Pilots who film ridges, coasts and open country by remote video need a quadcopter of the seven-inch class that stays up long, carries a pack or camera beyond its own battery, and gives a clean picture. They carry it on foot, land it on rough ground and repair it themselves. It must report its position, and be easy to see and to find after landing.

The maker is a small drone workshop. It can't cut carbon-fibre sheet, and a few people assemble everything by hand.

It must accept:
- a camera 20 mm wide, 23.3 high and 25.55 long, with two M2 holes 16 mm apart in each flank;
- its video unit, 33.5 x 33.5 x 13 mm, 10 W, with M2 screws on a 25.5 mm square;
- two screw-on SMA video antennas;
- a six-cell battery with an XT60 plug, held by 20 mm webbing;
- a three-prong action camera joint with an M5 cross screw.

| Need | Target or limit |
|---|---|
| Yearly volume | 2,000 |
| Hover on a 22.2 V, 10 Ah, 855 g battery | 25 minutes |
| Load beyond the battery | 800 g, of which up to 200 g on the action camera joint |
| Mass without battery | 900 g at most |
| Packed size, propellers and video antennas off | 320 x 320 x 60 mm |
| Clear view, in plan | no blade within 60° either side of straight ahead |
| Camera tilt, set by the pilot | 15 to 40° up |
| Landing knock from below, on the nose or any one corner | 80 N, no lasting bend |
| Use | outdoors, -20 to 40 °C, dust and damp grass |
| Works cost without camera and video unit | 280 euros |

**Design reasoning**

**What 25 minutes and 800 g ask for**

The battery holds 22.2 V x 10 Ah = 222 Wh, so 25 minutes allows 533 W in hover. I budget 520 W at 1.62 kg, which is 765 g of aircraft and 855 g of battery.

Aluminium arms and steel shafts push the estimate without battery to about 815 g: 787 g of pieces and some 30 g of leads, of which 1.7 m of phase wire is 18 g. With the full load that makes 2.47 kg, or 6.1 N a rotor. Hover power grows with mass to the power 1.5: 520 x (2.47/1.62)^1.5 = 980 W, or 44 A from the battery. This sizes the wiring and the motors. The 80 N landing knock sizes the frame.

**Large discs, and a clear view ahead**

Hover power falls as the disc grows. A 178 mm propeller would need about 520 x 190/178 = 555 W and miss the time, so the propellers are 190 mm across. Front and rear motors stand 198.5 mm apart, which leaves 8 mm between the tips.

A square layout is the obvious one. With the same 321 mm diagonal and the same nose, its blades come within 56° of straight ahead. I therefore push the front motors back and out, to 126.5 mm from the middle and 99.5 mm ahead of centre. The front arms stand nearly sideways and the longer rear arms sweep back. The blades then begin at 67°. The price is a rear arm that stands out 123 mm from its clamp.

**Arms that bolt in**

A frame cut in one piece has fewer joints, but one bent arm scraps it. Four separate arms, 7 mm thick, lie between a 3 mm bottom plate and two 3 mm clamp plates. Three M3 screws from below hold each.

Carbon is ruled out. Phenolic laminate does for the plates: it is light, insulates, and is routed without a mould. In the arms it would bend about seven times as far as aluminium. They are milled from 7075, 10 mm wide. Solid, the four would weigh about 160 g and cost over half a minute of hover. Rows of slots 5 mm wide take off 29 g and leave two rails, each 2.5 x 7 mm. Ribs 4 mm wide between the slots tie the rails and carry the phase wires; the slots' edges are broken after milling, which the model doesn't show, so as not to cut these.

At the rear arm's slots the knock gives 80 N x 128 mm x 3.5 / 143 mm⁴ = 250 MPa, against a yield near 500. The arm bends 80 x 128³ / (3 x 71,000 x 143) = 5.5 mm and springs back; full-load hover bends it 0.4 mm.

The same knock crosses the body as a pair of forces in the plates, 10 mm apart: about 1,070 N over the rear clamp plate's 16 x 3 mm bridge, or 22 MPa.

Both faces of an arm are alike, so one piece turned over serves both sides. Two arm programs instead of four serve the cost limit.

**Motors without gears**

Each propeller sits directly on an outrunner with a 28 x 9 mm stator, wound for 1,250 rpm a volt. That gives 7.6 mN m an ampere: 0.19 N m at a lasting 25 A and 0.35 N m at 46 A.

Four motors at 25 A and 0.62 throttle draw 62 A from the battery. Torque follows speed squared and battery current its cube, so full-load hover needs 0.19 x (44/62)^(2/3) = 0.15 N m. Peak torque gives about 6.1 x 0.35/0.15 = 14 N a rotor.

Two 5 x 11 x 5 bearings carry the shaft. Their outer rings are only a light press, because the aluminium shrinks on them at -20 °C. The journal slides in the inner rings, so the bell lifts off once the screw in the shaft's end is out.

Stators are bought wound, because winding 8,000 a year would swamp a small team. Bases and bells are turned and then milled from 7075. Shafts are hardened 420 steel, ground where they fit. The magnets are backed by mild steel rings turned from tube. The propellers are moulded in polycarbonate, in two hands.

**Feet under the motors**

A moulded TPU guard under each motor is the landing foot. Soft plastic would creep under the screw heads, so steel sleeves 1.5 mm long carry the clamping force. The guards hold the bottom plate 6.5 mm off flat ground.

**A nose that holds and tilts the camera**

Two 6 mm cheeks of milled 7075 hold the camera in pressed silicone inserts. One M2 screw a side is the pivot. The other runs in a curved slot whose ends stop the tilt at 10 and 45°. Tightening them squeezes the silicone and keeps the angle, so no latch is needed.

If one cheek carried the knock alone, and only over its upper limb, the worst place would be the front pillar's head, 1.9 mm wide: 80 N x 9 mm / 2.9 mm³ = 250 MPa, half the yield. A turned crossbar ties the cheeks in front, and a soft chin guard closes the gap below the camera.

**Boards, heat and wiring**

The speed controller lies low between the arm roots, with the flight controller above it on soft grommets. Side by side they would lengthen the body. An extruded, sawn heat spreader stands in the duct under the speed controller. The video unit sits behind the camera on a milled heat sink that reaches into an opening in the bottom plate. The boards still need varnish against damp.

Three phase wires a motor cross the clamp plate, then run under a sawn polycarbonate channel taped on the arm. Two 12 AWG leads run to the XT60 socket in the tail. The 12 V video lead and the 5 V lights have different plugs, so they can't be swapped.

**Skin and tail**

Side panels, rear panels, tail block, accessory mount and satellite cradle are moulded in glass-filled nylon. At 2,000 a year a mould costs less a piece than milling these shapes. Notches 21 x 3 mm under the top plate pass the battery straps. Light boards shine through slits in the panels, and a buzzer sits in the floor.

**Assembly and repair**

Arms, clamp plates and standoffs go on the bottom plate first, then guards and motors, then the boards. The video unit follows, the nose slides on from the front, the side panels are lowered in, and the tail goes over the rear standoffs. The top plate closes the body. Antennas and propellers come last.

A propeller changes with one nut. For a motor the body must be opened, by the top plate's twelve screws; the motor itself takes four more, a peeled-off cover and three solder joints.

**Check against the brief**

Two things are still missing from the model that follows, and they hold up its release: at least 25 g more has to come off for the hover time, and the current-limiting lead described below has to be added.

- Volume, 2,000: the processes suit it, with moulds only where shapes repay them. Whether a few people can build eight aircraft a working day isn't shown; the assembly hours have to be worked out.
- Hover, 25 minutes: just missed, even with the slotted arms. At 765 g, 222/520 h gives 25.6 minutes to an empty battery; at 815 g it is about 24.5. The time allows 1.62 x (533/520)^(2/3) = 1.647 kg with the battery, or 792 g without. The parts soldered on the boards aren't in the 815 g, so their weight has to be saved as well. The arms' heads and roots and the laminate plates, about 160 g together, are the places to save the rest; their strength round the screws must be worked out with it. To be tested.
- Load, 800 g: met on torque, 0.15 against 0.19 N m, and on current, 44 A against the socket's 60 A. Motor, board and socket temperatures are to be tested. 200 g on the action camera joint: met, about 5 MPa at the prongs' roots under ten times its weight.
- Mass, 900 g: to be tested on the scales; the estimate is about 815 g, without the parts soldered on the boards.
- Packed size: met, about 283 x 288 x 53 mm.
- Clear view: met, 67° at both ends of the tilt.
- Tilt: met, 10 to 45°. Its hold in a knock is to be tested.
- Landing knock: to be tested on the whole aircraft. By calculation the rear bridge, the cheeks and the slotted arms hold, the last two at half their yield.
- Mating parts: met for the camera, whose 20 mm and two 1.5 mm inserts fill the 23 mm between the cheeks, and for the video unit, on a 25.5 mm screw square. Met too by two SMA sockets, the XT60 socket, 21 mm notches for 20 mm webbing, and an M5 joint with 3.2 mm gaps. The battery's width must be asked of the buyer: it has to pass between the rear blade tips.
- Position, seeing and finding: a satellite receiver, a buzzer, and the boards and slits for ten lights are in the model. The position report, and how far the lights are seen and the buzzer is heard in grass, are to be tested.
- Outdoor use: to be tested. The motors are open for cooling and have no seals, so this is no aircraft for rain.
- Cost: not costed. Turned-over arms, plates without moulds and bought stators serve it, but bought units, machining, moulds and labour have to be added up against the 280 euros before release.

Other trade-offs remain. The fine pitch that suits hovering limits speed: 76.2 mm x 19,000 rpm is 24 m/s. The slotted arms are about half as stiff as solid ones against bending up and down, and several times softer in twist; whether their shaking shows in the picture is to be tested in flight. The cheeks hang only 2 mm above flat ground. The rear blade tips leave about 61 mm between them for the battery. There is no fuse; pulling the plug isolates the aircraft. A short left by a repair could cause burns or a fire before that, so a bought current-limiting lead with XT60 ends has to come in the box, to go between battery and socket at the first plug-in after soldering. Its limit of 2 A passes the boards, lights and video unit, about 16 W or 0.7 A, but not a short. It adds to the cost but not to the flying mass.

design.py (build123d, millimetres) builds the pieces and their assembly, and ends with product, the parts list, where each made piece names the folder of its shop programs. Its other words: bodies: what moves as one, the first standing still; joins: how the copies of a body hold; joints: a tree, each at 0 in the pose drawn; holds_by: the pair that keeps a setting, or hand, or load; stops: copies that meet at the end of a range; cables: drawn only; order: each copy with the way it comes from, and how far; show: about six seconds of the product at work; yearly: how many are made in a year; spec: the ratings, loads, sizes and flows of such a product; drives: what moves each axis; tools: tool points with their payload; balances: it walks, flies, swims or balances; tolerances: datums, sizes and fits that matter, by piece. Part 1 of 3:

FILE: design.py
"""Seven-inch long-range FPV quadcopter, deadcat layout. Nose toward -y, its left side toward +x."""
import collections
import functools
import math

from build123d import *


# ---- Layout: the left side; the right is its mirror image
FRONT_MOTOR, FRONT_SWEEP = (126.5, -99.5), -13.5
REAR_MOTOR, REAR_SWEEP = (126, 99), 44
PLATE, ARM_T, PAD_T = 3, 7, 2
BELLY = 6.5  # underside of the bottom plate, over the floor
DECK = BELLY + PLATE
ARM_TOP = DECK + ARM_T
CLAMP_TOP = ARM_TOP + PLATE
SHORT_POST, POST_D = 16, 5
CEILING = CLAMP_TOP + SHORT_POST
ROOF = CEILING + PLATE
M3_CLEAR, M2_CLEAR, PILOT = 3.2, 2.2, 1.8
LEAD_IN = 0.3
CORNER = 1.6  # inside corners of routed and milled outlines

# ---- Screw places
CHEEK_FOOT, CHEEK_HEAD, MOUNT_REAR = (14.5, -120.7), (14.5, -126), (12.7, -91.5)
FRONT_POST, MID_POST, TAIL_POST = (12.7, -79.5), (13, 7), (13, 64)
FRONT_BOLTS, REAR_BOLTS = [(12.7, -70), (33.7, -77.2)], [(15.3, -7.8), (33.4, 9.6)]
PANEL_BOLTS = [(18.8, -71), (20.7, -7)]
TAIL_BOLT = (15, 75)
SINK_BOLT = (3.8, FRONT_POST[1])
NUT_SHANK, NUT_HEAD, NUT_HEAD_T = 4.5, 6, 1  # knurled press nut M3

# ---- Arms and plates
ARM_W, EAR_W = 10, 14
FRONT_EAR, REAR_EAR = -89, -123  # where the clamped ears end, along the arm from the motor
ARM_SLOT_W, ARM_RIB, ARM_SLOT_PITCH, ARM_SLOT_START, ARM_SLOT_END = 5, 4, 26, 3, -16  # the pitch is stretched or shrunk to fill the arm
ARM_HEAD = [(-15, 5), (-9, 11.4), (0, 11.4), (6.2, 14.8), (9.1, 13.9), (14.6, 7.2), (15.4, 3.7), (12, -2.8), (16.3, -14), (11.8, -16.8), (1, -11.4), (-9, -11.4), (-15, -5)]
MOTOR_PCD, SHAFT_WAY = 19, 8
AIR_WAY = 7  # half the duct between the arm roots, which leads the air through the heat spreader
FRONT_ROOT_FRONT, FRONT_ROOT_BACK = -84.5, -63.5
REAR_ROOT_FRONT, REAR_ROOT_BACK, REAR_HALF = -13, 11.5, 17.8
BAY_HALF, BAY_BACK, BRIDGE_BACK = 10, 2, 18  # the bay of the speed controller's battery tabs, and the clamp plate behind it
NOSE_Y, NOSE_HALF, WAIST_HALF, TAIL_Y, BELLY_END = -129.4, 17.3, 21.3, 70.5, 79
VENT_Y, VENT_L, VENT_W = -106, 30.3, 13.3
BUZZER_Y, BUZZER_D, BUZZER_H = -60.5, 9, 4.2
TOP_EDGE = [(8, -128.5), (11, NOSE_Y), (18, NOSE_Y), (18, -122.5), (15.8, -119), (15.8, -98), (17.5, -94), (17.5, -79.5), (22.5, -75), (22.5, -66),
            (19.5, -62), (19.5, -21), (24.5, -12.5), (24.5, -4), (18, 3), (18, TAIL_Y - 0.3)]
PAD_EDGE = [(8, -86), (15, -77), (15, -67), (17, -65), (17, -20), (21, -13.5), (17, -10.5), (17, -3.5), (17.5, 0), (17.5, 70)]
TOP_SLOTS, TOP_SLOT_W = [(6, -62, 24), (6, 48, 15)], 3.2  # x, y, length
TOP_HEX_Y, TOP_HEX_R = -31, 5.4
TOP_DART = [(4, -17.5), (13.5, -15.5), (9, -9), (4, -7)]
TOP_FORK = [(0, 8), (4.5, 3), (7.2, 6), (2.4, 12), (2.4, 30)]

# ---- Motor 2809, heights over the arm
BASE_D, BASE_T, SCALLOP_D, SCALLOP_R = 25, 3.5, 10, 13
TUBE_D, TUBE_TOP, STEP_D, LAND_D = 13, 15, 14.6, 9.5
BEARING_ID, BEARING_OD, BEARING_W, RING_D = 5, 11, 5, 6.9  # 685
BEARING_SEAT, BEARINGS_Z = BEARING_OD - 0.01, (2, TUBE_TOP - BEARING_W)  # a light press, which leaves play in a bearing of class MC4 at -20 C
STATOR_D, STATOR_H, STATOR_Z, YOKE_D, TOOTH_W, SLOTS, END_TURN = 28, 9, 7, 16, 2, 12, 1.8
AIR_GAP, MAGNET_T, MAGNET_H, MAGNET_W, POLES = 0.2, 0.9, 10, 4.6, 14  # the magnets cover 0.72 of the pole pitch
MAGNET_Z = STATOR_Z + (STATOR_H - MAGNET_H) / 2
COMB_H, POCKET_W, POCKET_R = 0.8, MAGNET_W + 0.2, 16.2  # a comb in the bell spaces the magnets
FLUX_T, FLUX_H, BOND = 1.4, MAGNET_H, 0.06  # the ring carries half a pole's flux at under 1.7 T
FLUX_ID = STATOR_D + 2 * (AIR_GAP + MAGNET_T)
FLUX_OD = FLUX_ID + 2 * FLUX_T
FLUX_SEAT, SEAT_LEAD_IN = FLUX_OD + BOND / 2, 0.2
BELL_D, BELL_RIM_D, BELL_Z, BELL_TOP, PROP_SEAT, SEAT_D = 35, 34, 5.5, 19.5, 20.5, 13
BELL_ROOM_D, WEB_Z, HUB_D, HUB_Z, COMB_Z = 28.6, 18.2, 9, MAGNET_Z + MAGNET_H, MAGNET_Z + MAGNET_H - COMB_H
FLUX_Z = COMB_Z - FLUX_H  # the ring seats on the comb, and backs the skirt down to its edge
SPOKES, SPOKE_W, WINDOW_R, WINDOW_Z = 6, 2.6, 14.7, WEB_Z - 0.3
NOTCH_R, NOTCH_W, NOTCH_Z = 15.5, 2, 18.9
SHAFT_D, SHAFT_FOOT, SHAFT_TOP, COLLAR_D, PRESS, THREAD_Z = 5, 1.2, 36, 6.5, 0.03, 25

# ---- Propeller 7.5 x 3 x 3
PROP_PITCH, PROP_HUB_D, PROP_HUB_H, PROP_BORE, HUB_DRAFT = 76.2, 13, 7.2, 5.1, 0.1
BLADES, BLADE_RISE, BLADE_ANGLE, ROOT_TWIST, ROOT_FILLET = 3, 5.6, 30, 0.3, 1.2
BLADE = [(4, 4.3, -4.3, 3.7, 1.6), (7.5, 4.8, -5.1, 3.5, 1.3), (12, 5.5, -6.3, 3.1, 0.9), (20, 6.6, -8.3, 2.6, 0.7), (30, 7.3, -9.3, 2.2, 0.7), (42, 7.5, -9, 1.9, 0.7),
         (55, 6.7, -8.1, 1.7, 0.7), (68, 5.5, -7.1, 1.55, 0.7), (80, 4.1, -6.2, 1.4, 0.7), (88, 3, -5.6, 1.3, 0.8), (92.5, 1.8, -5.2, 1.25, 0.8),
         (95.1, -0.8, -4.8, 1.2, 0.9)]  # radius, leading edge, trailing edge, thickness, and that of the rounded trailing edge; it and the tips are thick enough to fill
AEROFOIL = [(0.03, 0.5), (0.12, 0.86), (0.32, 1), (0.58, 0.84), (0.82, 0.45), (0.97, 0)]  # share of the chord, share of the thickness
PROP_NUT_H = 7.1

# ---- Guard
GUARD_RIM = [(-14.5, 6.5), (-9.5, 13), (-0.5, 13), (6, 16.5), (10, 15.3), (16.1, 8), (17.1, 3.4), (13.8, -2.9), (18.3, -14.6), (11.9, -18.6), (0.6, -13), (-9.5, -13), (-14.5, -6.5)]
GUARD_FOOT = [(-13.5, 6.1), (-9, 12), (0, 12), (10, 10), (12.7, 1.2)]
GUARD_SOLE = [(-9.5, 3.2), (-4.5, 8.3), (2.5, 8.3), (6.5, 5), (7.5, 1)]
GUARD_FLOOR, GUARD_WELL, HEAD_WAY = 2, 6.4, 6.4
SLEEVE_D, SLEEVE_H, SLEEVE_GRIP, GUARD_SQUEEZE = 4.5, 1.5, 0.1, 0.2  # steel sleeves carry the motor screws' load through the guard

# ---- Wire covers
COVER_L, COVER_H, COVER_WALL, FRONT_COVER, REAR_COVER = 51, 4.4, 1, -74, -107

# ---- Nose
CHEEK_X, CHEEK_T, CHEEK_TAP = 11.5, 6, 6.6
CHEEK_EDGE = [(-140, ROOF - 0.5), (NOSE_Y - 1.7, ROOF - 0.5), (NOSE_Y - 1.7, CEILING), (-119, CEILING), (-119, 27), (-124, 23), (-124, 15), (-117.5, 15), (-117.5, DECK),
              (NOSE_Y - 0.4, DECK), (-133, 8.3), (-134.5, 6), (-146, 6), (-148.5, 2), (-153, 2), (-156.8, 9)]
CHEEK_WINDOW = [(-142, 31), (-123, 31), (-132.5, 10), (-149, 10), (-150.5, 13.5)]
BEVEL, BEVEL_OFF, BEVEL_RUN = 2, 1, (7, 24)
BAR, BAR_D, BAR_TAP = (-152.3, 7), 5, 8
CAMERA_PIVOT, CAMERA_TILT, TILT_RANGE, CAMERA_HOLES = (-134.2, 28), 15, (10, 45), 16
CAMERA_W, CAMERA_H, CAMERA_L, CAMERA_BACK = 20, 23.3, 25.55, 10.5  # O4 Pro camera
BEZEL_R, BEZEL_W, GLASS_DEPTH, HOOD_H, HOOD_HALF = 7, 1.3, 2, 1, 4
INSERT_FACE, INSERT_BOSS, INSERT_SQUEEZE = 14, 15.2, 0.5
INSERT_ISLAND = [(-141, 30.5), (-127.5, 30.5), (-131, 23), (-138, 20), (-144, 24.5)]
CHIN_Z, CHIN_T, CHIN_EYE, CHIN_EYE_W, CHIN_BORE = 6, 1.6, 7.4, 4, BAR_D - 0.3
FORK_X, FORK_Y, FORK_LIP, FORK_REACH = (6.6, 10.4), -128, 1.2, 2  # two forks hold the chin guard on the bottom plate's edge
VIDEO_Y, VIDEO_W, VIDEO_H, VIDEO_HOLES, VIDEO_Z = -101.8, 33.5, 13, 25.5, 21.5  # O4 Pro video unit
SINK_T, FIN_HALF, FIN_SPAN, FIN_GAP, FIN_PITCH, FIN_BEVEL, DUCT_W, DUCT_H = VIDEO_Z - CLAMP_TOP, 19, 21.4, 2.8, 6.5, 3.5, 2.8, 8
SINK_LUG = 3.6  # metal round the heat sink's two screws
MOUNT_T, PRONG_HOLE, PRONG_GAP, PRONG_MID, PRONG_SIDE = 2.5, (-110.6, 46.5), 3.2, 3.2, 4.5  # three-prong action camera mount, M5
MOUNT_NUT_FLATS, MOUNT_NUT_H, MOUNT_NUT_GRIP = 8, 2.5, 0.1  # ISO 4035 M5, pressed in
MOUNT_EDGE = [(8, -127), (11, NOSE_Y), (17, NOSE_Y), (18.3, -126), (17.3, -122.3), (13, -119), (13, -98), (16.5, -94), (16.5, -89.5), (14.5, -87.7), (10, -87.7), (7, -92)]
PRONG = [(-119.8, ROOF + 1), (-117, 49.5), (-114.3, 53), (-107, 53), (-104, 49.5), (-101.5, ROOF + 1)]

# ---- Side panels
WALL, PANEL_END = 1.4, TAIL_Y - 0.5
FLANK = [(17.3, -84.5), (17.3, -78.5), (22.5, -74), (22.5, -65.5), (19, -61), (19, -47), (16.3, -45), (16.3, -31), (21, -26), (21, -12), (24.5, -8.5), (24.5, -4.5), (18.5, 2.5)]
FAIRING = [(WAIST_HALF, DECK), (24.3, 11.5), (24.3, 17.5), (20, 21.8), (15, 23)]
FAIRING_PLAN = [(22, -65.7), (24.4, -63), (24.4, -16), (21, -12.2)]
WIRE_WAY, STRAP_WAY, STRAP_W, STRAPS_Y = 23, 32.5, 21, (-36.5, 39)  # for 20 mm webbing, 2.5 thick
SIDE_VENTS, RIBS_Z = [-54.3, -49.8, -21.5, -17.5, -13.7], [25, 28, 31]
REAR_PLATES = [[(2.7, CEILING), (13, CEILING), (13, WIRE_WAY), (2.7, WIRE_WAY)],
               [(57, CEILING), (PANEL_END, CEILING), (PANEL_END, DECK), (60, DECK), (60, 17), (52, 25), (51, 31)],
               [(46, 30), (42, 22), (38, 17.5), (25, 17.5), (24, DECK), (57, DECK), (57, 15.5), (49, 24), (48.5, 30)]]
LIGHT_W, LIGHT_T, LIGHT_RIBS, LIGHT_RIB = 5, 0.8, (8.2, 10.6), (1.2, 4.2)
Light = collections.namedtuple("Light", "x y z slope length leds pitch sockets")  # a light board's outer face, and its inlet and outlet from the middle
SIDE_LIGHT, REAR_LIGHT = Light(21.9, -33.5, 14.5, 0, 35.5, 3, 14.5, (8,)), Light(14.8, 32.5, 23.8, -24, 31, 2, 8.7, (11.5, -11.5))

# ---- Tail
SOCKET_RISE, SOCKET_AT, TAIL_HALF, TAIL_WALL, TAIL_BACK, TAIL_DRAFT = 40, (85.4, 43.5), 17.4, 2, 97.5, 0.7
TAIL_UNDERSIDE = [(50, ROOF + PAD_T), (TAIL_Y, ROOF + PAD_T), (TAIL_Y, DECK), (BELLY_END + 0.3, DECK), (BELLY_END + 0.3, 8), (88, 8), (104, 10), (130, 10)]
LUG = [(88, 20.5), (101, 21), (106.5, 17), (104.8, 7), (88, 5)]
XT60_W, XT60_H, XT60_SCREWS, XT60_PINS = 16, 8.3, 20.4, 7.2  # XT60E1-M panel socket
XT60_MINUS = XT60_PINS / 2  # the pin at the chamfered end is minus; it lies on the aircraft's right
ANTENNA_AT, ANTENNA_RISE, ANTENNA_SPLAY, ANTENNA_L, SMA_D, SMA_FLATS = (6.8, 90.5, 28.8), 36.5, 27.4, 124, 6.35, 8  # SMA, 1/4-36
HEAD_R, HEAD_H, HEAD_TURN, SMA_THREAD = 11.3, 15, 28, (4.5, 9.5)
DIPOLES = [((88, 12.3), 153, 3.2, 42), ((93.3, 12.3), 54, 2.6, 35)]  # place, span, hole and length of the moulded middle
DIPOLE_GRIP, DIPOLE_THROATS = 0.25, (2.5, 2)  # each snaps in from below
PEG_AT, PEG_D, TONGUE_X, TONGUE_W, TONGUE_Y = (75, 28), 3, (13, 14.9), 7, (67.5, 78)  # the rear panels hold the tail against the plug
CRADLE_AT, CRADLE_TILT, CRADLE_HALF, GPS_W, GPS_Y, GPS_Z = (102, 15.7), -8, 12.3, 20, 10, 5
CRADLE_NOTCH = [(6, 10), (8.5, 6.5), (12.5, 6.5), (15, 10)]

# ---- Stack, 20 x 20 mm pattern
STACK_Y, STACK_HOLES, BOARD_T, GROMMET_D, GROMMET_NECK, GROMMET_FOOT, GROMMET_LIP, NUT_H, SPREADER_H = -38, 20, 1.6, 6, 4, 2.5, 1.5, 2.4, 2.5
ESC_SIZE, FC_SIZE = (37, 48), (28.6, 44)
ESC_Z = DECK + NUT_H + SPREADER_H + GROMMET_FOOT
FC_Z = ESC_Z + BOARD_T + GROMMET_LIP + NUT_H + GROMMET_FOOT
PHASE_PADS, PHASE_PAD_Y, HARNESS_Y = (3, 8.8, 14.6), 22.3, -2.5
TABS_HALF, TABS_END, BATTERY_TAB, BATTERY_TAB_SIZE = 9.2, 39.5, (5.9, 32.5), (5.2, 11.5)  # the battery tabs stand out behind the stack
FC_FRONT_PLUGS, FC_REAR_PLUGS, BUZZER_PLUG = (-6, 6.5), (9, 0, -9), (11, -19.5)  # speed controller, video; receiver, lights, GPS
SPREADER_L, SPREADER_T, SPREADER_FOOT = 42, 1.2, (6.8, 13.2)
SPREADER_FINS, SPREADER_FIN_T, SPREADER_FIN_H = (1.1, 3.3, 5.5, 14.9, 17.1), 0.8, 2.1
GAP_PAD = (35, 6.5, 1.75, 17.2)  # length, width, thickness, y
FOAM_W, FOAM_T = 14, 1.5
CAP_D, CAP_L, CAP_Y, CAP_LEGS, RECEIVER_Y = 10, 20, 11, 5, 34
CAP_Z = CLAMP_TOP + CAP_D / 2 + 1

LOW = (Align.CENTER, Align.CENTER, Align.MIN)
HIGH = (Align.CENTER, Align.CENTER, Align.MAX)


# ---------------------------------------------------------------- helpers
def both(*places):
    """Each place on the left, then on the right."""
    return [(side * p[0], *p[1:]) for p in places for side in (1, -1)]


def whole(half):
    """An outline from its half on the +x side."""
    return [*half, *((-x, y) for x, y in reversed(half) if x)]


def about_axis(half):
    """An outline from its half on the +y side."""
    return [*half, *((x, -y) for x, y in reversed(half))]


def along(motor, sweep, u, v=0):
    """The place u outward along an arm from its motor, and v to the arm's rear."""
    c, s = math.cos(math.radians(sweep)), math.sin(math.radians(sweep))
    return motor[0] + u * c - v * s, motor[1] + u * s + v * c


front = functools.partial(along, FRONT_MOTOR, FRONT_SWEEP)
rear = functools.partial(along, REAR_MOTOR, REAR_SWEEP)


def meets(arm, v, x=None, y=None):
    """Where an arm's edge v crosses the line x or y."""
    a, b, k = arm(0, v), arm(1, v), int(x is None)
    return arm(((x, y)[k] - a[k]) / (b[k] - a[k]), v)


def shape(points, radius=0.0, inside=None):
    """A polygon as a face; its outside corners are rounded by radius and its inside ones by inside."""
    pts = [Vector(*p) for p in points]
    if sum(a.X * b.Y - b.X * a.Y for a, b in zip(pts, pts[1:] + pts[:1])) < 0:
        pts.reverse()
    corners = []
    for a, b, c in zip(pts[-1:] + pts, pts, pts[1:] + pts[:1]):
        u, v = (a - b).normalized(), (c - b).normalized()
        r, half = radius if inside is None or u.cross(v).Z < 0 else inside, math.radians(u.get_angle(v)) / 2
        corners.append((b + u * r / math.tan(half), b + (u + v).normalized() * (r / math.sin(half) - r), b + v * r / math.tan(half)) if r else (b, b, b))
    edges = []
    for (p, q, r), following in zip(corners, corners[1:] + corners[:1]):
        edges += [Edge.make_three_point_arc(p, q, r)] if p != r else []
        edges.append(Edge.make_line(r, following[0]))
    return Face(Wire(edges))


def side_view(x):
    """A plane across the aircraft at x, on which points are (y, z)."""
    return Plane.YZ.offset(x)


def prism(face, plane, length, taper=0):
    with BuildPart() as bar:
        with BuildSketch(plane):
            add(face)
        extrude(amount=length, taper=taper)
    return bar.part


def across(points, half=40, radius=0.0):
    """A side view's outline carried across the aircraft."""
    return prism(shape(points, radius), side_view(-half), 2 * half)


def turned(points):
    with BuildPart() as body:
        with BuildSketch(Plane.XZ):
            add(shape(points))
        revolve(axis=Axis.Z)
    return body.part


def mirrored(part, plane=Plane.YZ):
    with BuildPart() as other:
        add(part.mirror(plane))
    return other.part


STACK = [(x, STACK_Y + y) for y in (-STACK_HOLES / 2, STACK_HOLES / 2) for x in (STACK_HOLES / 2, -STACK_HOLES / 2)]
VIDEO_SCREWS = both((VIDEO_HOLES / 2, VIDEO_Y - VIDEO_HOLES / 2), (VIDEO_HOLES / 2, VIDEO_Y + VIDEO_HOLES / 2))
MOTOR_SCREWS = [along((0, 0), angle, MOTOR_PCD / 2) for angle in (45, 135, 225, 315)]
EAR = EAR_W / 2


# ---------------------------------------------------------------- frame
BELLY_HOLES = both(CHEEK_FOOT, FRONT_POST, *FRONT_BOLTS, *REAR_BOLTS, MID_POST, TAIL_POST) + STACK
BELLY_SMALL_HOLES = both(TAIL_BOLT, (13, 16), (12, 48))


def make_bottom_plate():
    edge = [(4, NOSE_Y), (6, FORK_Y), (11, FORK_Y), (12.5, -129.2), (17.5, -129.2), (19, -124), (19, -119), (NOSE_HALF, -116),
            meets(front, -EAR, x=NOSE_HALF), front(FRONT_EAR, -EAR), front(FRONT_EAR, EAR), meets(front, EAR, x=WAIST_HALF),
            meets(rear, -EAR, x=WAIST_HALF), rear(REAR_EAR, -EAR), rear(REAR_EAR, EAR), meets(rear, EAR, x=REAR_HALF),
            (REAR_HALF, BELLY_END), (12.5, BELLY_END), (10, 75.5)]
    with BuildPart() as plate:
        with BuildSketch():
            add(shape(whole(edge), CORNER))
            with Locations((0, VENT_Y)):
                RectangleRounded(VENT_W, VENT_L, CORNER, mode=Mode.SUBTRACT)  # the heat sink breathes here
            with Locations((0, STACK_Y)):
                RectangleRounded(12, 7, 2, mode=Mode.SUBTRACT)
            with Locations(*both((5, 48))):
                SlotOverall(11, 4, rotation=90, mode=Mode.SUBTRACT)
            with Locations((0, BUZZER_Y)):
                Circle(BUZZER_D / 2 + 0.2, mode=Mode.SUBTRACT)
            with Locations(*BELLY_HOLES):
                Circle(M3_CLEAR / 2, mode=Mode.SUBTRACT)
            with Locations(*BELLY_SMALL_HOLES):
                Circle(M2_CLEAR / 2 + 0.1, mode=Mode.SUBTRACT)
        extrude(amount=PLATE)
    return plate.part


def clamp_plate(edge, posts, nuts):
    with BuildPart() as plate:
        with BuildSketch():
            add(shape(whole(edge), CORNER))
        extrude(amount=PLATE)
        with Locations(Plane.XY.offset(PLATE)):
            with Locations(*both(posts)):
                Hole(M3_CLEAR / 2)
            with Locations(*both(*nuts)):
                Hole(NUT_SHANK / 2)
    return plate.part


def make_front_clamp_plate():
    edge = [(NOSE_HALF, FRONT_ROOT_FRONT), meets(front, -EAR, x=NOSE_HALF), front(FRONT_EAR, -EAR), front(FRONT_EAR, EAR), meets(front, EAR, y=FRONT_ROOT_BACK)]
    return clamp_plate(edge, FRONT_POST, [*FRONT_BOLTS, SINK_BOLT])


def make_rear_clamp_plate():
    edge = [(BAY_HALF, BAY_BACK), (BAY_HALF, REAR_ROOT_FRONT), meets(rear, -EAR, y=REAR_ROOT_FRONT), rear(REAR_EAR, -EAR), rear(REAR_EAR, EAR), meets(rear, EAR, x=REAR_HALF),
            (REAR_HALF, REAR_ROOT_BACK), (MID_POST[0] + 1, REAR_ROOT_BACK), (AIR_WAY + 1, BRIDGE_BACK)]
    return clamp_plate(edge, MID_POST, REAR_BOLTS)


def arm(motor, sweep, ear, horn, root, holes):
    """A left arm, about its motor, x outward; its long horn points forward (horn 1) or aft. Both faces are alike, so the right one is the same piece turned over."""
    root, holes = ([along((0, 0), -sweep, x - motor[0], y - motor[1]) for x, y in places] for places in (root, holes))
    edge = [(ear - 1, EAR), (ear + 2.5, ARM_W / 2), *((u, horn * v) for u, v in ARM_HEAD[::horn]), (ear + 2.5, -ARM_W / 2), (ear - 1, -EAR)]
    reach = ARM_SLOT_END + ARM_RIB - ear - ARM_SLOT_START
    count = round(reach / ARM_SLOT_PITCH)
    pitch = reach / count
    with BuildPart() as beam:
        with BuildSketch():
            add(shape(edge + root, 1, CORNER))
            Circle(SHAFT_WAY / 2, mode=Mode.SUBTRACT)
            with Locations(*holes, *MOTOR_SCREWS):
                Circle(M3_CLEAR / 2, mode=Mode.SUBTRACT)
            with Locations(*((ARM_SLOT_END - (pitch - ARM_RIB) / 2 - pitch * k, 0) for k in range(count))):  # two rails are left, tied by ribs; the edges are broken after milling, which is not drawn
                SlotOverall(pitch - ARM_RIB, ARM_SLOT_W, mode=Mode.SUBTRACT)
        extrude(amount=ARM_T)
    return beam.part


def make_front_arm():
    root = [meets(front, -EAR, x=NOSE_HALF), (NOSE_HALF, FRONT_ROOT_FRONT), (AIR_WAY, FRONT_ROOT_FRONT), meets(front, EAR, x=AIR_WAY)]
    return arm(FRONT_MOTOR, FRONT_SWEEP, FRONT_EAR, 1, root, [FRONT_POST, *FRONT_BOLTS])


def make_rear_arm():
    root = [meets(rear, -EAR, y=REAR_ROOT_FRONT), (BAY_HALF, REAR_ROOT_FRONT), (BAY_HALF, BAY_BACK), (AIR_WAY, MID_POST[1] - 2), (AIR_WAY, REAR_ROOT_BACK),
            (REAR_HALF, REAR_ROOT_BACK), meets(rear, EAR, x=REAR_HALF)]
    return arm(REAR_MOTOR, REAR_SWEEP, REAR_EAR, -1, root, [MID_POST, *REAR_BOLTS])


def top_windows():
    with BuildSketch() as windows:
        for x, y, length in TOP_SLOTS:
            with Locations(*both((x, y))):
                SlotOverall(length, TOP_SLOT_W, rotation=90)
        add(shape([along((0, TOP_HEX_Y), 30 + 60 * k, TOP_HEX_R) for k in range(6)], CORNER))
        for side in (1, -1):
            add(shape([(side * x, y) for x, y in TOP_DART], CORNER))
        add(shape(whole(TOP_FORK), CORNER))
    return windows.sketch


TOP_HOLES = both(CHEEK_HEAD, FRONT_POST, *PANEL_BOLTS, MID_POST, TAIL_POST)
COUNTERSINK = 6.8  # ISO 10642 M3


def make_top_plate():
    with BuildPart() as plate:
        with BuildSketch():
            add(shape(whole(TOP_EDGE), CORNER))
            add(top_windows(), mode=Mode.SUBTRACT)
            with Locations(*TOP_HOLES):
                Circle(M3_CLEAR / 2, mode=Mode.SUBTRACT)
        extrude(amount=PLATE)
        with Locations(*(Location((*p, 0), (180, 0, 0)) for p in both(MOUNT_REAR))):
            CounterBoreHole(NUT_SHANK / 2, NUT_HEAD / 2 + 0.1, NUT_HEAD_T)
        with Locations(*both((*FRONT_POST, PLATE))):
            CounterSinkHole(M3_CLEAR / 2, COUNTERSINK / 2, counter_sink_angle=90)  # flush, at the pad's edge
    return plate.part


def make_battery_pad():
    with BuildPart() as pad:
        with BuildSketch():
            add(shape(whole(PAD_EDGE), 1))
            add(top_windows(), mode=Mode.SUBTRACT)
            for x, y in both(MID_POST, TAIL_POST):  # bays round the screw heads, open to the edge
                SlotCenterPoint((x * 1.5, y), (x, y), HEAD_WAY - 0.4, mode=Mode.SUBTRACT)
            with Locations(*both(FRONT_POST)):  # the top plate comes off with its pad on
                Circle(COUNTERSINK / 2 + 0.1, mode=Mode.SUBTRACT)
        extrude(amount=PAD_T)
    return pad.part


def make_foam_pad():
    with BuildPart() as pad:
        with BuildSketch():
            RectangleRounded(FOAM_W, FOAM_W, 1.5)
        extrude(amount=FOAM_T)
    return pad.part


def cover_section():
    w, h, t = ARM_W / 2, COVER_H, COVER_WALL
    return whole([(w - 2.2, h), (w, h - 2.2), (w, 0), (w - 1.4, 0), (w - 1.4, t), (w - t, t), (w - t, h - 2.6), (w - 2.6, h - t)])


def make_wire_cover():
    with BuildPart() as cover:
        with BuildSketch(Plane.YZ):
            add(shape(cover_section()))
        extrude(amount=COVER_L)
    return cover.part


def make_guard_a():
    """The foot under the front left and rear right motors: x points outward along the arm."""
    floor, seat, rim = DECK - GUARD_FLOOR, DECK - SLEEVE_H - GUARD_SQUEEZE, shape(GUARD_RIM)
    with BuildPart() as guard:
        with BuildSketch(Plane.XY.offset(DECK)):
            add(rim)
        extrude(amount=ARM_T, taper=1)
        extrude(Pos(0, 0, DECK) * rim, amount=-GUARD_FLOOR, taper=22)
        with BuildSketch():
            add(shape(about_axis(GUARD_SOLE)))
        with BuildSketch(Plane.XY.offset(floor)):
            add(shape(about_axis(GUARD_FOOT)))
        loft(ruled=True)
        with BuildSketch(Plane.XY.offset(DECK)):  # the arm's head lies here
            add(shape([(-20, ARM_W / 2), *ARM_HEAD, (-20, -ARM_W / 2)]))
            offset(amount=0.15, kind=Kind.INTERSECTION)
        extrude(amount=ARM_T + 1, taper=-1, mode=Mode.SUBTRACT)
        with BuildSketch(Plane.XZ):  # the rim runs out toward the body
            add(shape([(-14, DECK), (-9, ARM_TOP), (-9, ARM_TOP + 1), (-20, ARM_TOP + 1), (-20, DECK)]))
        extrude(amount=25, both=True, mode=Mode.SUBTRACT)
        with Locations(*((*p, seat) for p in MOTOR_SCREWS)):
            Cone(HEAD_WAY / 2 + 0.15, HEAD_WAY / 2, seat, align=HIGH, mode=Mode.SUBTRACT)
            Cylinder((SLEEVE_D - SLEEVE_GRIP) / 2, 2 * GUARD_FLOOR + 1, mode=Mode.SUBTRACT)
        with BuildSketch(Plane.XY.offset(DECK)):  # cored out between the screws
            add(shape(about_axis([(-9.8, 1.9), (-4.6, 1.9), (-1.9, 4.6), (-1.9, 8.3), (1.9, 8.3), (1.9, 4.6), (4.6, 1.9), (8.3, 1.9)])))
        extrude(amount=-GUARD_WELL, taper=1.5, mode=Mode.SUBTRACT)
    return guard.part


def make_guard_b():
    return mirrored(make_guard_a(), Plane.XZ)


# ---------------------------------------------------------------- motor and propeller
def make_motor_base():
    low, high, seat = BEARINGS_Z[0] + BEARING_W, BEARINGS_Z[1], BEARING_SEAT / 2
    with BuildPart() as base:
        with BuildSketch(Plane.XZ):
            add(shape([(seat + LEAD_IN, 0), (BASE_D / 2, 0), (BASE_D / 2, BASE_T), (STEP_D / 2, BASE_T), (STEP_D / 2, STATOR_Z), (TUBE_D / 2, STATOR_Z),
                       (TUBE_D / 2, TUBE_TOP - LEAD_IN), (TUBE_D / 2 - LEAD_IN, TUBE_TOP), (seat + LEAD_IN, TUBE_TOP), (seat, TUBE_TOP - LEAD_IN), (seat, high), (LAND_D / 2, high),
                       (LAND_D / 2, low), (seat, low), (seat, LEAD_IN)]))
        revolve(axis=Axis.Z)
        with PolarLocations(SCALLOP_R, 4):  # air and the phase wires pass between the four feet
            Cylinder(SCALLOP_D / 2, 2 * BASE_T + 1, mode=Mode.SUBTRACT)
        with Locations(*MOTOR_SCREWS):
            Cylinder(1.5, 2 * BASE_T + 1, mode=Mode.SUBTRACT)
    return base.part


def make_stator_core():
    with BuildPart() as core:
        with BuildSketch(Plane.XY.offset(STATOR_Z)):
            Circle(STATOR_D / 2)
            Circle(STATOR_D / 2 - 0.8, mode=Mode.SUBTRACT)
            with PolarLocations(STATOR_D / 2, SLOTS, 180 / SLOTS):
                Rectangle(3, 1.6, mode=Mode.SUBTRACT)
            with PolarLocations((STATOR_D + YOKE_D) / 4 - 0.4, SLOTS):
                Rectangle((STATOR_D - YOKE_D) / 2, TOOTH_W)
            Circle(YOKE_D / 2)
            Circle((TUBE_D + BOND) / 2, mode=Mode.SUBTRACT)
        extrude(amount=STATOR_H)
    return core.part


def make_stator_winding():
    """Twelve coils, and the ring of links that joins them in delta."""
    with BuildPart() as winding:
        with BuildSketch(Plane.XY.offset(STATOR_Z - END_TURN)):
            for k in range(SLOTS):
                add(Rot(0, 0, 360 * k / SLOTS) * shape(about_axis([(8.1, 1.8), (12.8, 2.8)])))
        extrude(amount=STATOR_H + 2 * END_TURN)
        with BuildSketch(Plane.XY.offset(STATOR_Z)):
            with PolarLocations(10.5, SLOTS):
                Rectangle(6, TOOTH_W)
        extrude(amount=STATOR_H, mode=Mode.SUBTRACT)
        add(turned([(7.6, STATOR_Z - 1.4), (8.8, STATOR_Z - 1.4), (8.8, STATOR_Z - 0.4), (7.6, STATOR_Z - 0.4)]))
    return winding.part


def bell_window():
    """The opening between two spokes, about +x."""
    half = 180 / SPOKES
    with BuildSketch() as window:
        apex = (SPOKE_W / 2 / math.sin(math.radians(half)), 0)
        add(shape([apex, along(apex, -half, 20), along(apex, half, 20)]))
        Circle(WINDOW_R, mode=Mode.INTERSECT)
        Circle(SEAT_D / 2 + 0.3, mode=Mode.SUBTRACT)
        fillet(window.vertices(), CORNER)
    return window.sketch


def magnet_pocket():
    """The gap between two teeth of the comb, about +x; it opens into the coils' room."""
    return shape(about_axis([(POCKET_R - POCKET_W, POCKET_W / 2), (POCKET_R, POCKET_W / 2)]), CORNER)


BELL_CROWN = [(BELL_RIM_D / 2, BELL_TOP - 0.8), (BELL_RIM_D / 2 - 0.8, BELL_TOP), (SEAT_D / 2 + 1, BELL_TOP + 0.5), (SEAT_D / 2, PROP_SEAT)]


def make_motor_bell():
    seat, rim = FLUX_SEAT / 2, BELL_RIM_D / 2
    with BuildPart() as bell:
        with BuildSketch(Plane.XZ):
            with BuildLine():
                SagittaArc((rim, BELL_Z), BELL_CROWN[0], rim - BELL_D / 2)
                Polyline(*BELL_CROWN, (SHAFT_D / 2, PROP_SEAT),
                         (SHAFT_D / 2, HUB_Z + LEAD_IN), (SHAFT_D / 2 + LEAD_IN, HUB_Z), (HUB_D / 2, HUB_Z), (HUB_D / 2, WEB_Z), (BELL_ROOM_D / 2, WEB_Z), (BELL_ROOM_D / 2, COMB_Z),
                         (seat, COMB_Z), (seat, BELL_Z + SEAT_LEAD_IN), (seat + SEAT_LEAD_IN, BELL_Z), (rim, BELL_Z))
            make_face()
        revolve(axis=Axis.Z)
        with BuildSketch(Plane.XY.offset(COMB_Z)):
            with PolarLocations(0, POLES):
                add(magnet_pocket())
        extrude(amount=COMB_H, mode=Mode.SUBTRACT)
        with BuildSketch(Plane.XY.offset(WINDOW_Z)):
            with PolarLocations(0, SPOKES):
                add(bell_window())
        extrude(amount=3, mode=Mode.SUBTRACT)
        with BuildSketch(Plane.XY.offset(NOTCH_Z)):  # a notch in the rim at the end of each spoke
            with PolarLocations(NOTCH_R + 3, SPOKES, 180 / SPOKES):
                SlotCenterToCenter(6, NOTCH_W)
        extrude(amount=2, mode=Mode.SUBTRACT)
    return bell.part


def make_flux_ring():
    with BuildPart() as ring:
        with Locations((0, 0, FLUX_Z)):
            Cylinder(FLUX_OD / 2, FLUX_H, align=LOW)
            chamfer(ring.edges().filter_by(GeomType.CIRCLE), LEAD_IN)  # it goes in either way up
            Cylinder(FLUX_ID / 2, FLUX_H, align=LOW, mode=Mode.SUBTRACT)
    return ring.part


def make_magnet():
    with BuildPart() as magnet:
        with BuildSketch(Plane.XY.offset(MAGNET_Z)):
            Circle((FLUX_ID - BOND) / 2)
            Circle(STATOR_D / 2 + AIR_GAP, mode=Mode.SUBTRACT)
            Rectangle(FLUX_ID, MAGNET_W, align=(Align.MIN, Align.CENTER), mode=Mode.INTERSECT)
        extrude(amount=MAGNET_H)
    return magnet.part


JOURNAL_D, SHAFT_TAP = BEARING_ID - 0.01, 7  # the journal slides in both bearings: the O-ring preloads them, and the bell lifts off by hand


def make_motor_shaft():
    r, tight = SHAFT_D / 2, (SHAFT_D + PRESS) / 2
    with BuildPart() as shaft:
        with BuildSketch(Plane.XZ):
            add(shape([(0, SHAFT_FOOT), (r - LEAD_IN, SHAFT_FOOT), (JOURNAL_D / 2, SHAFT_FOOT + LEAD_IN), (JOURNAL_D / 2, TUBE_TOP), (COLLAR_D / 2, TUBE_TOP), (COLLAR_D / 2, HUB_Z),
                       (tight, HUB_Z), (tight, PROP_SEAT - 0.5), (r, PROP_SEAT), (r, SHAFT_TOP - 2 * LEAD_IN), (r - 2 * LEAD_IN, SHAFT_TOP), (0, SHAFT_TOP)]))
        revolve(axis=Axis.Z)
        with Locations((0, 0, SHAFT_FOOT)):
            Cylinder(1.5, SHAFT_TAP, align=LOW, mode=Mode.SUBTRACT)
            Cylinder(1.25, SHAFT_TAP + 1.5, align=LOW, mode=Mode.SUBTRACT)
    return shaft.part


def blade_chord(row, hand):
    """The leading and the trailing edge at one radius, as (y, z)."""
    r, lead, trail = row[:3]
    rise = min((lead - trail) * PROP_PITCH / (2 * math.pi * r), BLADE_RISE, r * ROOT_TWIST)
    return (hand * lead, (PROP_HUB_H + rise) / 2), (hand * trail, (PROP_HUB_H - rise) / 2)


def blade_section(row, hand):
    """One smooth curve from the round nose along the back to the trailing edge, and home along the face."""
    (y0, z0), (y1, z1), (r, _, _, thick, edge) = *blade_chord(row, hand), row
    camber, thickest = min(r / 120, 0.25) * (thick - edge), max(AEROFOIL, key=lambda p: p[1])[0]
    at = lambda t, rise: Vector(r, y0 + (y1 - y0) * t, z0 + (z1 - z0) * t + rise)
    back, face = ([at(t, f * camber + way * (f * thick + (t > thickest) * (1 - f) * edge) / 2) for t, f in AEROFOIL] for way in (1, -1))
    angles = [0, *(math.acos(1 - 2 * t) for t, _ in AEROFOIL)]
    return Wire([Edge.make_spline([at(0, 0), *back, at(1, 0), *face[::-1]], periodic=True, parameters=[*angles, math.pi, *(2 * math.pi - a for a in angles[::-1])])])


def propeller(hand):
    """hand 1 turns anticlockwise seen from above. The hub is solid, and each blade is blended into it."""
    r, h, bore = PROP_HUB_D / 2, PROP_HUB_H, PROP_BORE / 2
    with BuildPart() as prop:
        with BuildSketch(Plane.XZ):
            with BuildLine():
                SagittaArc((r - HUB_DRAFT, 0), (r - HUB_DRAFT, h), -HUB_DRAFT)
                Polyline((r - HUB_DRAFT, h), (bore, h), (bore, 0), (r - HUB_DRAFT, 0))
            make_face()
        revolve(axis=Axis.Z)
        with PolarLocations(0, BLADES, 60):
            add(Solid.make_loft([blade_section(row, hand) for row in BLADE]))
        fillet([edge for edge in prop.edges().filter_by(GeomType.BSPLINE) if edge.bounding_box().diagonal < 2 * PROP_HUB_D and (edge @ 0).length < PROP_HUB_D], ROOT_FILLET)
    return prop.part


def make_propeller_ccw():
    return propeller(1)


def make_propeller_cw():
    return propeller(-1)


# ---------------------------------------------------------------- nose
def cheek_face():
    """The cheek's outline; the step that takes the top plate stands clear of it by its corner's radius."""
    with BuildSketch() as side:
        add(shape(CHEEK_EDGE, 0.5, CORNER))
    return side.sketch


def bevel_line():
    """Two points just before the cheek's front edge, between which it is bevelled."""
    (y0, z0), (y1, z1) = CHEEK_EDGE[-1], CHEEK_EDGE[0]
    lean = math.degrees(math.atan2(z1 - z0, y1 - y0))
    return [along((y0, z0), lean, s, BEVEL_OFF) for s in BEVEL_RUN]


def make_left_cheek():
    a, b = map(Vector, bevel_line())
    with BuildPart() as cheek:
        with BuildSketch(side_view(CHEEK_X)):
            add(cheek_face())
            add(shape(CHEEK_WINDOW, CORNER), mode=Mode.SUBTRACT)
            with Locations(BAR):
                Circle(M3_CLEAR / 2, mode=Mode.SUBTRACT)
        extrude(amount=CHEEK_T)
        with BuildSketch(side_view(CHEEK_X + CHEEK_T + 0.5)):
            SlotCenterPoint((a + b) / 2, b, 2 * (BEVEL + BEVEL_OFF + 0.5))
        extrude(amount=-BEVEL - 1, taper=45, mode=Mode.SUBTRACT)
        with Locations((*CHEEK_HEAD, CEILING - CHEEK_TAP / 2), (*CHEEK_FOOT, DECK + CHEEK_TAP / 2)):
            Cylinder(1.5, CHEEK_TAP, mode=Mode.SUBTRACT)
    return cheek.part


def make_right_cheek():
    return mirrored(make_left_cheek())


def make_crossbar():
    with BuildPart() as bar:
        Cylinder(BAR_D / 2, 2 * CHEEK_X)
        chamfer(bar.edges().filter_by(GeomType.CIRCLE), LEAD_IN)
        Cylinder(1.25, 2 * CHEEK_X, mode=Mode.SUBTRACT)
        with Locations((0, 0, CHEEK_X - BAR_TAP / 2), (0, 0, BAR_TAP / 2 - CHEEK_X)):
            Cylinder(1.5, BAR_TAP, mode=Mode.SUBTRACT)
    return bar.part


def lower_screw(tilt):
    return along(CAMERA_PIVOT, -90 - tilt, CAMERA_HOLES)


def make_left_camera_insert():
    window = shape(CHEEK_WINDOW, CORNER)
    with BuildPart() as insert:
        with BuildSketch(side_view(CAMERA_W / 2)):  # the flange lies between camera and cheek
            add(window)
            offset(amount=1)
        extrude(amount=CHEEK_X - CAMERA_W / 2)
        with BuildSketch(side_view(CHEEK_X)):
            add(window)
        extrude(amount=INSERT_FACE - CHEEK_X)
        with BuildSketch(side_view(INSERT_FACE)):
            add(shape(INSERT_ISLAND, 1))
            with Locations(CAMERA_PIVOT):
                SlotCenterPoint((0, 2), (0, 0), 4.4, mode=Mode.SUBTRACT)
        extrude(amount=INSERT_BOSS - INSERT_FACE)
        with BuildSketch(side_view(0)):
            with Locations(CAMERA_PIVOT):
                Circle(1.05)
            SlotArc(Edge.make_three_point_arc(*(lower_screw(t) for t in (TILT_RANGE[0], CAMERA_TILT, TILT_RANGE[1]))), 2.1)
        extrude(amount=INSERT_BOSS, mode=Mode.SUBTRACT)
    return insert.part


def make_right_camera_insert():
    return mirrored(make_left_camera_insert())


def fork_slot():
    """The bottom plate's room in the chin guard's forks."""
    return across([(FORK_Y - 0.15, BELLY), (FORK_Y + 20, BELLY), (FORK_Y + 20, DECK), (FORK_Y - 0.15, DECK)], FORK_X[1] + 0.2)


def make_chin_guard():
    inner, tip, low, high = CHEEK_X - CHIN_EYE_W, FORK_Y + FORK_REACH, BELLY - FORK_LIP, DECK + FORK_LIP
    with BuildPart() as chin:
        with BuildSketch(Plane.XY.offset(CHIN_Z)):
            add(shape(whole([(4, -143.5), (inner, -147), (inner, BAR[0]), (CHEEK_X, BAR[0]), (CHEEK_X, NOSE_Y + 0.4), (10.8, FORK_Y - 0.3), (6.2, FORK_Y - 0.3), (4.2, NOSE_Y - 0.3)])))
            for side in (1, -1):
                with Locations(*((side * 5, -138.5 + 2.7 * k) for k in range(3))):
                    SlotOverall(5, 1.1, rotation=side * 45, mode=Mode.SUBTRACT)
        extrude(amount=CHIN_T)
        with BuildSketch(side_view(FORK_X[0]), side_view(-FORK_X[1])):
            add(shape([(NOSE_Y - 1.6, CHIN_Z), (NOSE_Y, low), (tip, low), (tip, high), (NOSE_Y + 0.6, high), (NOSE_Y - 0.6, CHIN_Z + CHIN_T)]))
        extrude(amount=FORK_X[1] - FORK_X[0])
        add(fork_slot(), mode=Mode.SUBTRACT)
        with BuildSketch(side_view(inner), side_view(-CHEEK_X)):
            with Locations(BAR):
                Circle(CHIN_EYE / 2)
        extrude(amount=CHIN_EYE_W)
        with Locations(Location((0, *BAR), (0, 90, 0))):
            Cylinder(CHIN_BORE / 2, 2 * CHEEK_X, mode=Mode.SUBTRACT)
    return chin.part


FIN_GAPS_Y = [VIDEO_Y + FIN_PITCH * k for k in (-1, 0, 1)]
FIN_EDGES = [VIDEO_Y - FIN_SPAN / 2, *(y + way * FIN_GAP / 2 for y in FIN_GAPS_Y for way in (-1, 1)), VIDEO_Y + FIN_SPAN / 2]
FINS = list(zip(FIN_EDGES[::2], FIN_EDGES[1::2]))  # front and rear face of each
DUCTS_X = [-3.9, 0, 3.9]
KEEL_W, KEEL_L, KEEL_Z, FIN_ROOT = VENT_W - 0.5, VENT_L - 0.5, BELLY + 0.5, 10.2


def sink_outline():
    """The plate under the video unit, with its eight fins, its nose, and the lug that lies on the front clamp plate."""
    x, y0, y1 = VIDEO_W / 2 - 1.25, VIDEO_Y - VIDEO_W / 2 + 1.3, VIDEO_Y + VIDEO_W / 2 - 1.3
    fins = [p for a, b in FINS for p in ((x - 1, a), (FIN_HALF, a), (FIN_HALF, b), (x - 1, b))]
    fins[0], fins[-1] = (x, fins[0][1]), (x, fins[-1][1])
    nose, lug_x, lug_y = VENT_Y - KEEL_L / 2, SINK_BOLT[0] + SINK_LUG, SINK_BOLT[1] + SINK_LUG
    return shape(whole([(KEEL_W / 2, nose), (KEEL_W / 2, y0), (x, y0), *fins, (x, y1), (lug_x, y1), (lug_x, lug_y)]), 0.5, FIN_GAP / 2 - 0.05)


def ducts():
    with BuildSketch() as slots:
        with Locations(*((x, VENT_Y - 2) for x in DUCTS_X)):
            SlotOverall(KEEL_L + 2, DUCT_W, rotation=90)
    return slots.sketch

def make_heat_sink():
    """Hangs under the video unit: cross fins stand on the bottom plate, and a ducted keel sits in its window."""
    under = VIDEO_Z - SINK_T
    with BuildPart() as sink:
        with BuildSketch(Plane.XY.offset(DECK)):
            add([shape([(side * FIN_ROOT, a), (side * FIN_HALF, a), (side * FIN_HALF, b), (side * FIN_ROOT, b)], 0.5) for a, b in FINS for side in (1, -1)])
        extrude(amount=under - DECK)
        with BuildSketch(Plane.XY.offset(KEEL_Z)):
            with Locations((0, VENT_Y)):
                RectangleRounded(KEEL_W, KEEL_L, CORNER)
        extrude(amount=under - KEEL_Z)
        with BuildSketch(Plane.XY.offset(under)):
            add(sink_outline())
            with Locations(*VIDEO_SCREWS):
                Circle(M2_CLEAR / 2, mode=Mode.SUBTRACT)
            with Locations(*both(SINK_BOLT)):
                Circle(M3_CLEAR / 2, mode=Mode.SUBTRACT)
        extrude(amount=SINK_T)
        with BuildSketch(Plane.XY.offset(KEEL_Z)):
            add(ducts())
        extrude(amount=DUCT_H, mode=Mode.SUBTRACT)
        with BuildSketch(Plane.XZ.offset(-VIDEO_Y)):
            for side in (1, -1):
                for z, way in ((DECK, 1), (VIDEO_Z, -1)):
                    add(shape([(side * (FIN_HALF - FIN_BEVEL - 1), z - way), (side * (FIN_HALF + 1), z - way), (side * (FIN_HALF + 1), z + way * (FIN_BEVEL + 1))]))
        extrude(amount=VIDEO_W / 2, both=True, mode=Mode.SUBTRACT)
    return sink.part


PRONG_REACH = PRONG_MID / 2 + PRONG_GAP + PRONG_SIDE
MOUNT_NUT_SEAT = MOUNT_NUT_H + 0.3 - PRONG_REACH


def mount_bore():
    """The cross screw's way, with the nut's pocket on the right."""
    with BuildPart() as bore:
        with BuildSketch(side_view(-PRONG_REACH - 1)):
            with Locations(PRONG_HOLE):
                Circle(2.8)
        extrude(amount=2 * PRONG_REACH + 2, taper=0.6)
        with BuildSketch(side_view(-PRONG_REACH - 1)):
            with Locations(PRONG_HOLE):
                RegularPolygon((MOUNT_NUT_FLATS - MOUNT_NUT_GRIP) / 2, 6, major_radius=False)
        extrude(amount=MOUNT_NUT_SEAT + PRONG_REACH + 1)
    return bore.part


def make_accessory_mount():
    side = PRONG_MID / 2 + PRONG_GAP + PRONG_SIDE / 2
    with BuildPart() as mount:
        with BuildSketch(Plane.XY.offset(ROOF)):
            with Locations((0, PRONG_HOLE[0])):
                Rectangle(PRONG_MID, 24)
                with Locations(*both((side, 0))):
                    Rectangle(PRONG_SIDE, 24)
        extrude(amount=16, taper=0.6)
        add(across(PRONG, radius=1.2), mode=Mode.INTERSECT)
        with BuildSketch(Plane.XY.offset(ROOF)):
            add(shape(whole(MOUNT_EDGE), 1))
            with Locations(*both(CHEEK_HEAD, MOUNT_REAR)):
                Circle(M3_CLEAR / 2, mode=Mode.SUBTRACT)
            with Locations(*both(((PRONG_MID + PRONG_GAP) / 2, PRONG_HOLE[0]))):
                Rectangle(PRONG_GAP, 13, mode=Mode.SUBTRACT)
        extrude(amount=MOUNT_T)
        with BuildSketch(Plane.XY.offset(ROOF + MOUNT_T)):  # the ramp before the prongs
            add(shape(whole([(5.5, -125), (10.5, -121.5), (10.5, -117.5)])))
        with BuildSketch(Plane.XY.offset(ROOF + MOUNT_T + 2.8)):
            add(shape(whole([(4.5, -121.5), (9.6, -119.5), (9.6, -118)])))
        loft(ruled=True)
        add(mount_bore(), mode=Mode.SUBTRACT)
    return mount.part


# ---------------------------------------------------------------- side panels
def flank(wall, reach=10):
    """All that lies inboard of the side panel's skin, less a wall; reach carries it past the panel's edges."""
    inset = lambda points: Face(shape(points).outer_wire().offset_2d(-wall, Kind.INTERSECTION)) if wall else shape(points)
    (x0, y0), (x1, y1), (xa, ya), (xb, yb) = FLANK[0], FLANK[-1], FAIRING_PLAN[0], FAIRING_PLAN[-1]
    upper = inset([(0, y0 - reach), (x0, y0 - reach), *FLANK[1:], (x1, y1 + reach), (0, y1 + reach)])
    belly = inset([(0, -reach), (FAIRING[0][0], -reach), *FAIRING, (0, FAIRING[-1][1] + 3)])
    plan = inset([(0, ya - 22), *FAIRING_PLAN[1:-1], (xb - 17, yb + 19), (0, yb + 19)])
    with BuildPart() as body:
        add(prism(belly, Plane.XZ.offset(-reach), 100))
        add(prism(plan, Plane.XY.offset(-reach), 50), mode=Mode.INTERSECT)
        add(prism(upper, Plane.XY.offset(-reach), CEILING + 2 * reach) & across([(-120, CLAMP_TOP), (30, CLAMP_TOP), (30, 60), (-120, 60)]))
    return body.part


def insert_holes():
    return [Pos(*p, CEILING) * Cylinder(2, 6.5, align=HIGH, mode=Mode.PRIVATE) for p in PANEL_BOLTS]


def led_places(light):
    return [along((light.y, light.z), light.slope, light.pitch * (k - (light.leds - 1) / 2)) for k in range(light.leds)]


def light_pads(light, wall):
    """Four ribs to which a light board is stuck."""
    with BuildPart() as pads:
        with BuildSketch(side_view(light.x)):
            with Locations(*(along((light.y, light.z), light.slope, end * rib) for rib in LIGHT_RIBS for end in (1, -1))):
                Rectangle(*LIGHT_RIB, rotation=light.slope)
        extrude(amount=wall - light.x + 0.3)
    return pads.part


def strap_way(y):
    """The notch in a panel's top edge, from its rear end."""
    return [(y + STRAP_W / 2, CEILING), (y + STRAP_W / 2, STRAP_WAY), (y - STRAP_W / 2, STRAP_WAY), (y - STRAP_W / 2, CEILING)]


def side_panel(usb):
    """The vented panel beside the stack, with the fairing between the arm roots."""
    y0, y1, ya, yb = FLANK[0][1], FLANK[-1][1], FAIRING_PLAN[0][1], FAIRING_PLAN[-1][1] - 1
    edge = [(y0, CEILING), (y0, CLAMP_TOP), (-77, CLAMP_TOP), (-77, WIRE_WAY), (-63, WIRE_WAY), (-63, CLAMP_TOP - 1), (ya, CLAMP_TOP - 1), (ya, DECK), (yb, DECK), (yb, CLAMP_TOP), (-7.5, CLAMP_TOP),
            (-7.5, WIRE_WAY), (y1, WIRE_WAY), (y1, CEILING), *strap_way(STRAPS_Y[0])]
    skin = flank(0)
    with BuildPart() as panel:
        add(skin)
        add(flank(WALL), mode=Mode.SUBTRACT)
        for x, y in PANEL_BOLTS:  # bosses for the threaded inserts
            with BuildPart(mode=Mode.PRIVATE) as boss:
                for at, width, depth in ((x - 3.8, 7.4, 5), (x + 3.3, 8.4, 5.6)):
                    with BuildSketch(side_view(at)):
                        with Locations((y, CEILING)):
                            Rectangle(width, 2 * depth)
                loft(ruled=True)
            add(boss.part & skin)
        add(light_pads(SIDE_LIGHT, FAIRING[1][0] - WALL))
        add(prism(shape(edge), side_view(10), 20), mode=Mode.INTERSECT)
        add(insert_holes(), mode=Mode.SUBTRACT)
        with BuildSketch(side_view(10)):
            with Locations(*((y, 28.3) for y in SIDE_VENTS)):
                RectangleRounded(2.3, 9.6, 0.6)
            with Locations(*led_places(SIDE_LIGHT)):
                SlotOverall(5, 2)
            if usb:
                with Locations((STACK_Y, FC_Z + BOARD_T + 1.6)):
                    RectangleRounded(12.6, 6.6, 2)  # passes the body of a USB-C plug, 12.35 x 6.5
        extrude(amount=20, mode=Mode.SUBTRACT)
        for x, y in (FLANK[2], FLANK[-3]):  # grip grooves across both pillars
            with BuildSketch(side_view(x - 0.5)):
                with Locations(*((y + 3, z) for z in RIBS_Z)):
                    Rectangle(14, 1.1)
            extrude(amount=1, mode=Mode.SUBTRACT)
    return panel.part


def make_left_side_panel():
    return side_panel(usb=True)


def make_right_side_panel():
    return mirrored(side_panel(usb=False))


EYE_T = 2.5
REAR_EYES = [(MID_POST, CEILING, -1), (TAIL_POST, CEILING, -1), (TAIL_POST, DECK, 1)]  # post, the face it is flush with, and the way to its other face


def eye_holes():
    return [Location((*post, z), (90 - 90 * way, 0, 0)) * Cylinder(POST_D / 2 + 0.2, EYE_T + 0.6, align=LOW, mode=Mode.PRIVATE) for post, z, way in REAR_EYES]


def tongue_step():
    """The room of the tail's wall, outboard of the tongue."""
    x, inner = TONGUE_X[1], REAR_HALF - WALL
    return prism(shape([(x, PANEL_END + 0.15), (inner, PANEL_END), (inner + 5, PANEL_END), (inner + 5, 100), (x, 100)]), Plane.XY.offset(-5), 55)


def make_left_rear_panel():
    inner, y0, y1 = REAR_HALF - WALL, FLANK[-1][1] + 0.2, PANEL_END
    edge = [(y0, CEILING), (y0, WIRE_WAY), (y0 + 3, CLAMP_TOP), (REAR_ROOT_BACK + 0.2, CLAMP_TOP), (REAR_ROOT_BACK + 0.2, DECK), (y1, DECK), (y1, CEILING), *strap_way(STRAPS_Y[1])]
    with BuildPart() as panel:
        with BuildSketch(side_view(inner)):
            add(shape(edge))
        extrude(amount=WALL)
        for plate in REAR_PLATES:
            extrude(side_view(REAR_HALF) * shape(plate), amount=0.6, taper=35)
        with BuildSketch(side_view(inner)):  # a tongue reaches into the tail, and its peg into the tail's wall
            with Locations((sum(TONGUE_Y) / 2, PEG_AT[1])):
                Rectangle(TONGUE_Y[1] - TONGUE_Y[0], TONGUE_W)
        extrude(amount=TONGUE_X[0] - inner, taper=1)
        add(tongue_step(), mode=Mode.SUBTRACT)
        with Locations(Location((TONGUE_X[1], *PEG_AT), (0, 90, 0))):
            Cone(PEG_D / 2, PEG_D / 2 - 0.05, TAIL_WALL + 0.1, align=LOW)
        for (x, y), z, way in REAR_EYES:  # eyes round the standoffs
            with BuildPart(mode=Mode.PRIVATE) as eye:
                with BuildSketch(Plane.XY.offset(z)):
                    add(shape([(inner, y - 4.4), (x - 1.8, y - 4), (x - 4, y - 1.8), (x - 4, y + 1.8), (x - 1.8, y + 4), (inner, y + 4.4)]))
                extrude(amount=way * (EYE_T + 1))
                add(prism(shape([(inner, z), (x - 4.2, z), (x - 4.2, z + way * (EYE_T - 0.3)), (inner, z + way * EYE_T)]), Plane.XZ.offset(-y - 5), 10), mode=Mode.INTERSECT)
            add(eye.part)
        add(eye_holes(), mode=Mode.SUBTRACT)
        add(light_pads(REAR_LIGHT, inner))
        with BuildSketch(side_view(inner)):
            for place, length, lean in zip(led_places(REAR_LIGHT), (4.5, 6), (0, -35)):
                with Locations(place):
                    SlotOverall(length, 2, rotation=lean)
        extrude(amount=3, mode=Mode.SUBTRACT)
    return panel.part


def make_right_rear_panel():
    return mirrored(make_left_rear_panel())


# ---------------------------------------------------------------- tail
SOCKET_FACE = Plane((0, *SOCKET_AT), (-1, 0, 0), (0, *along((0, 0), SOCKET_RISE, 1)))  # z is the way the battery plug comes off, y points up the face


def antenna_face(side):
    level, rise = along((0, 0), ANTENNA_RISE, 1)
    way = Vector(side * level * math.sin(math.radians(ANTENNA_SPLAY)), level * math.cos(math.radians(ANTENNA_SPLAY)), rise)
    return Plane((side * ANTENNA_AT[0], *ANTENNA_AT[1:]), Vector(0, 0, 1).cross(way), way)


def along_socket(half, end=0.0):
    """A section carried along the plug's line, with draft, up to the socket's face."""
    return prism(shape(whole(half)), SOCKET_FACE.offset(-36), 36 + end, TAIL_DRAFT)


def socket_key():
    """A rib between the antenna sockets' hexagons keeps them from turning."""
    with BuildPart() as key:
        add(prism(shape(whole([(5, -19), (5, -11.5)])), SOCKET_FACE.offset(-8), 8, -TAIL_DRAFT))
        for side in (1, -1):
            inward = antenna_face(side).x_dir * side
            split(bisect_by=Plane(antenna_face(side).origin + inward * (SMA_FLATS / 2 + 0.15), z_dir=inward), keep=Keep.TOP)
    return key.part


def tail_form(t):
    """The tail's outside (t = 0), or its room (t = wall)."""
    w, thick = TAIL_HALF - t, TAIL_HALF - 4.5
    with BuildPart() as form:
        add(along_socket([(thick, -45), (thick, -12), (w, -12), (w, 0)] if t else [(w, -45), (w, 0)], 5))
        for side in (1, -1):
            split(bisect_by=antenna_face(side).offset(-t), keep=Keep.BOTTOM)
        split(bisect_by=Plane.XZ.offset(t - TAIL_BACK), keep=Keep.TOP)
        add(along_socket([(w, t - 7.4), (w, 5.6 - t), (w - 1.4, 7 - t), (12 - t, 7 - t), (9.7 - t / 2, 9.4 - t)], -t))
        if t:
            add(socket_key(), mode=Mode.SUBTRACT)
    return form.part
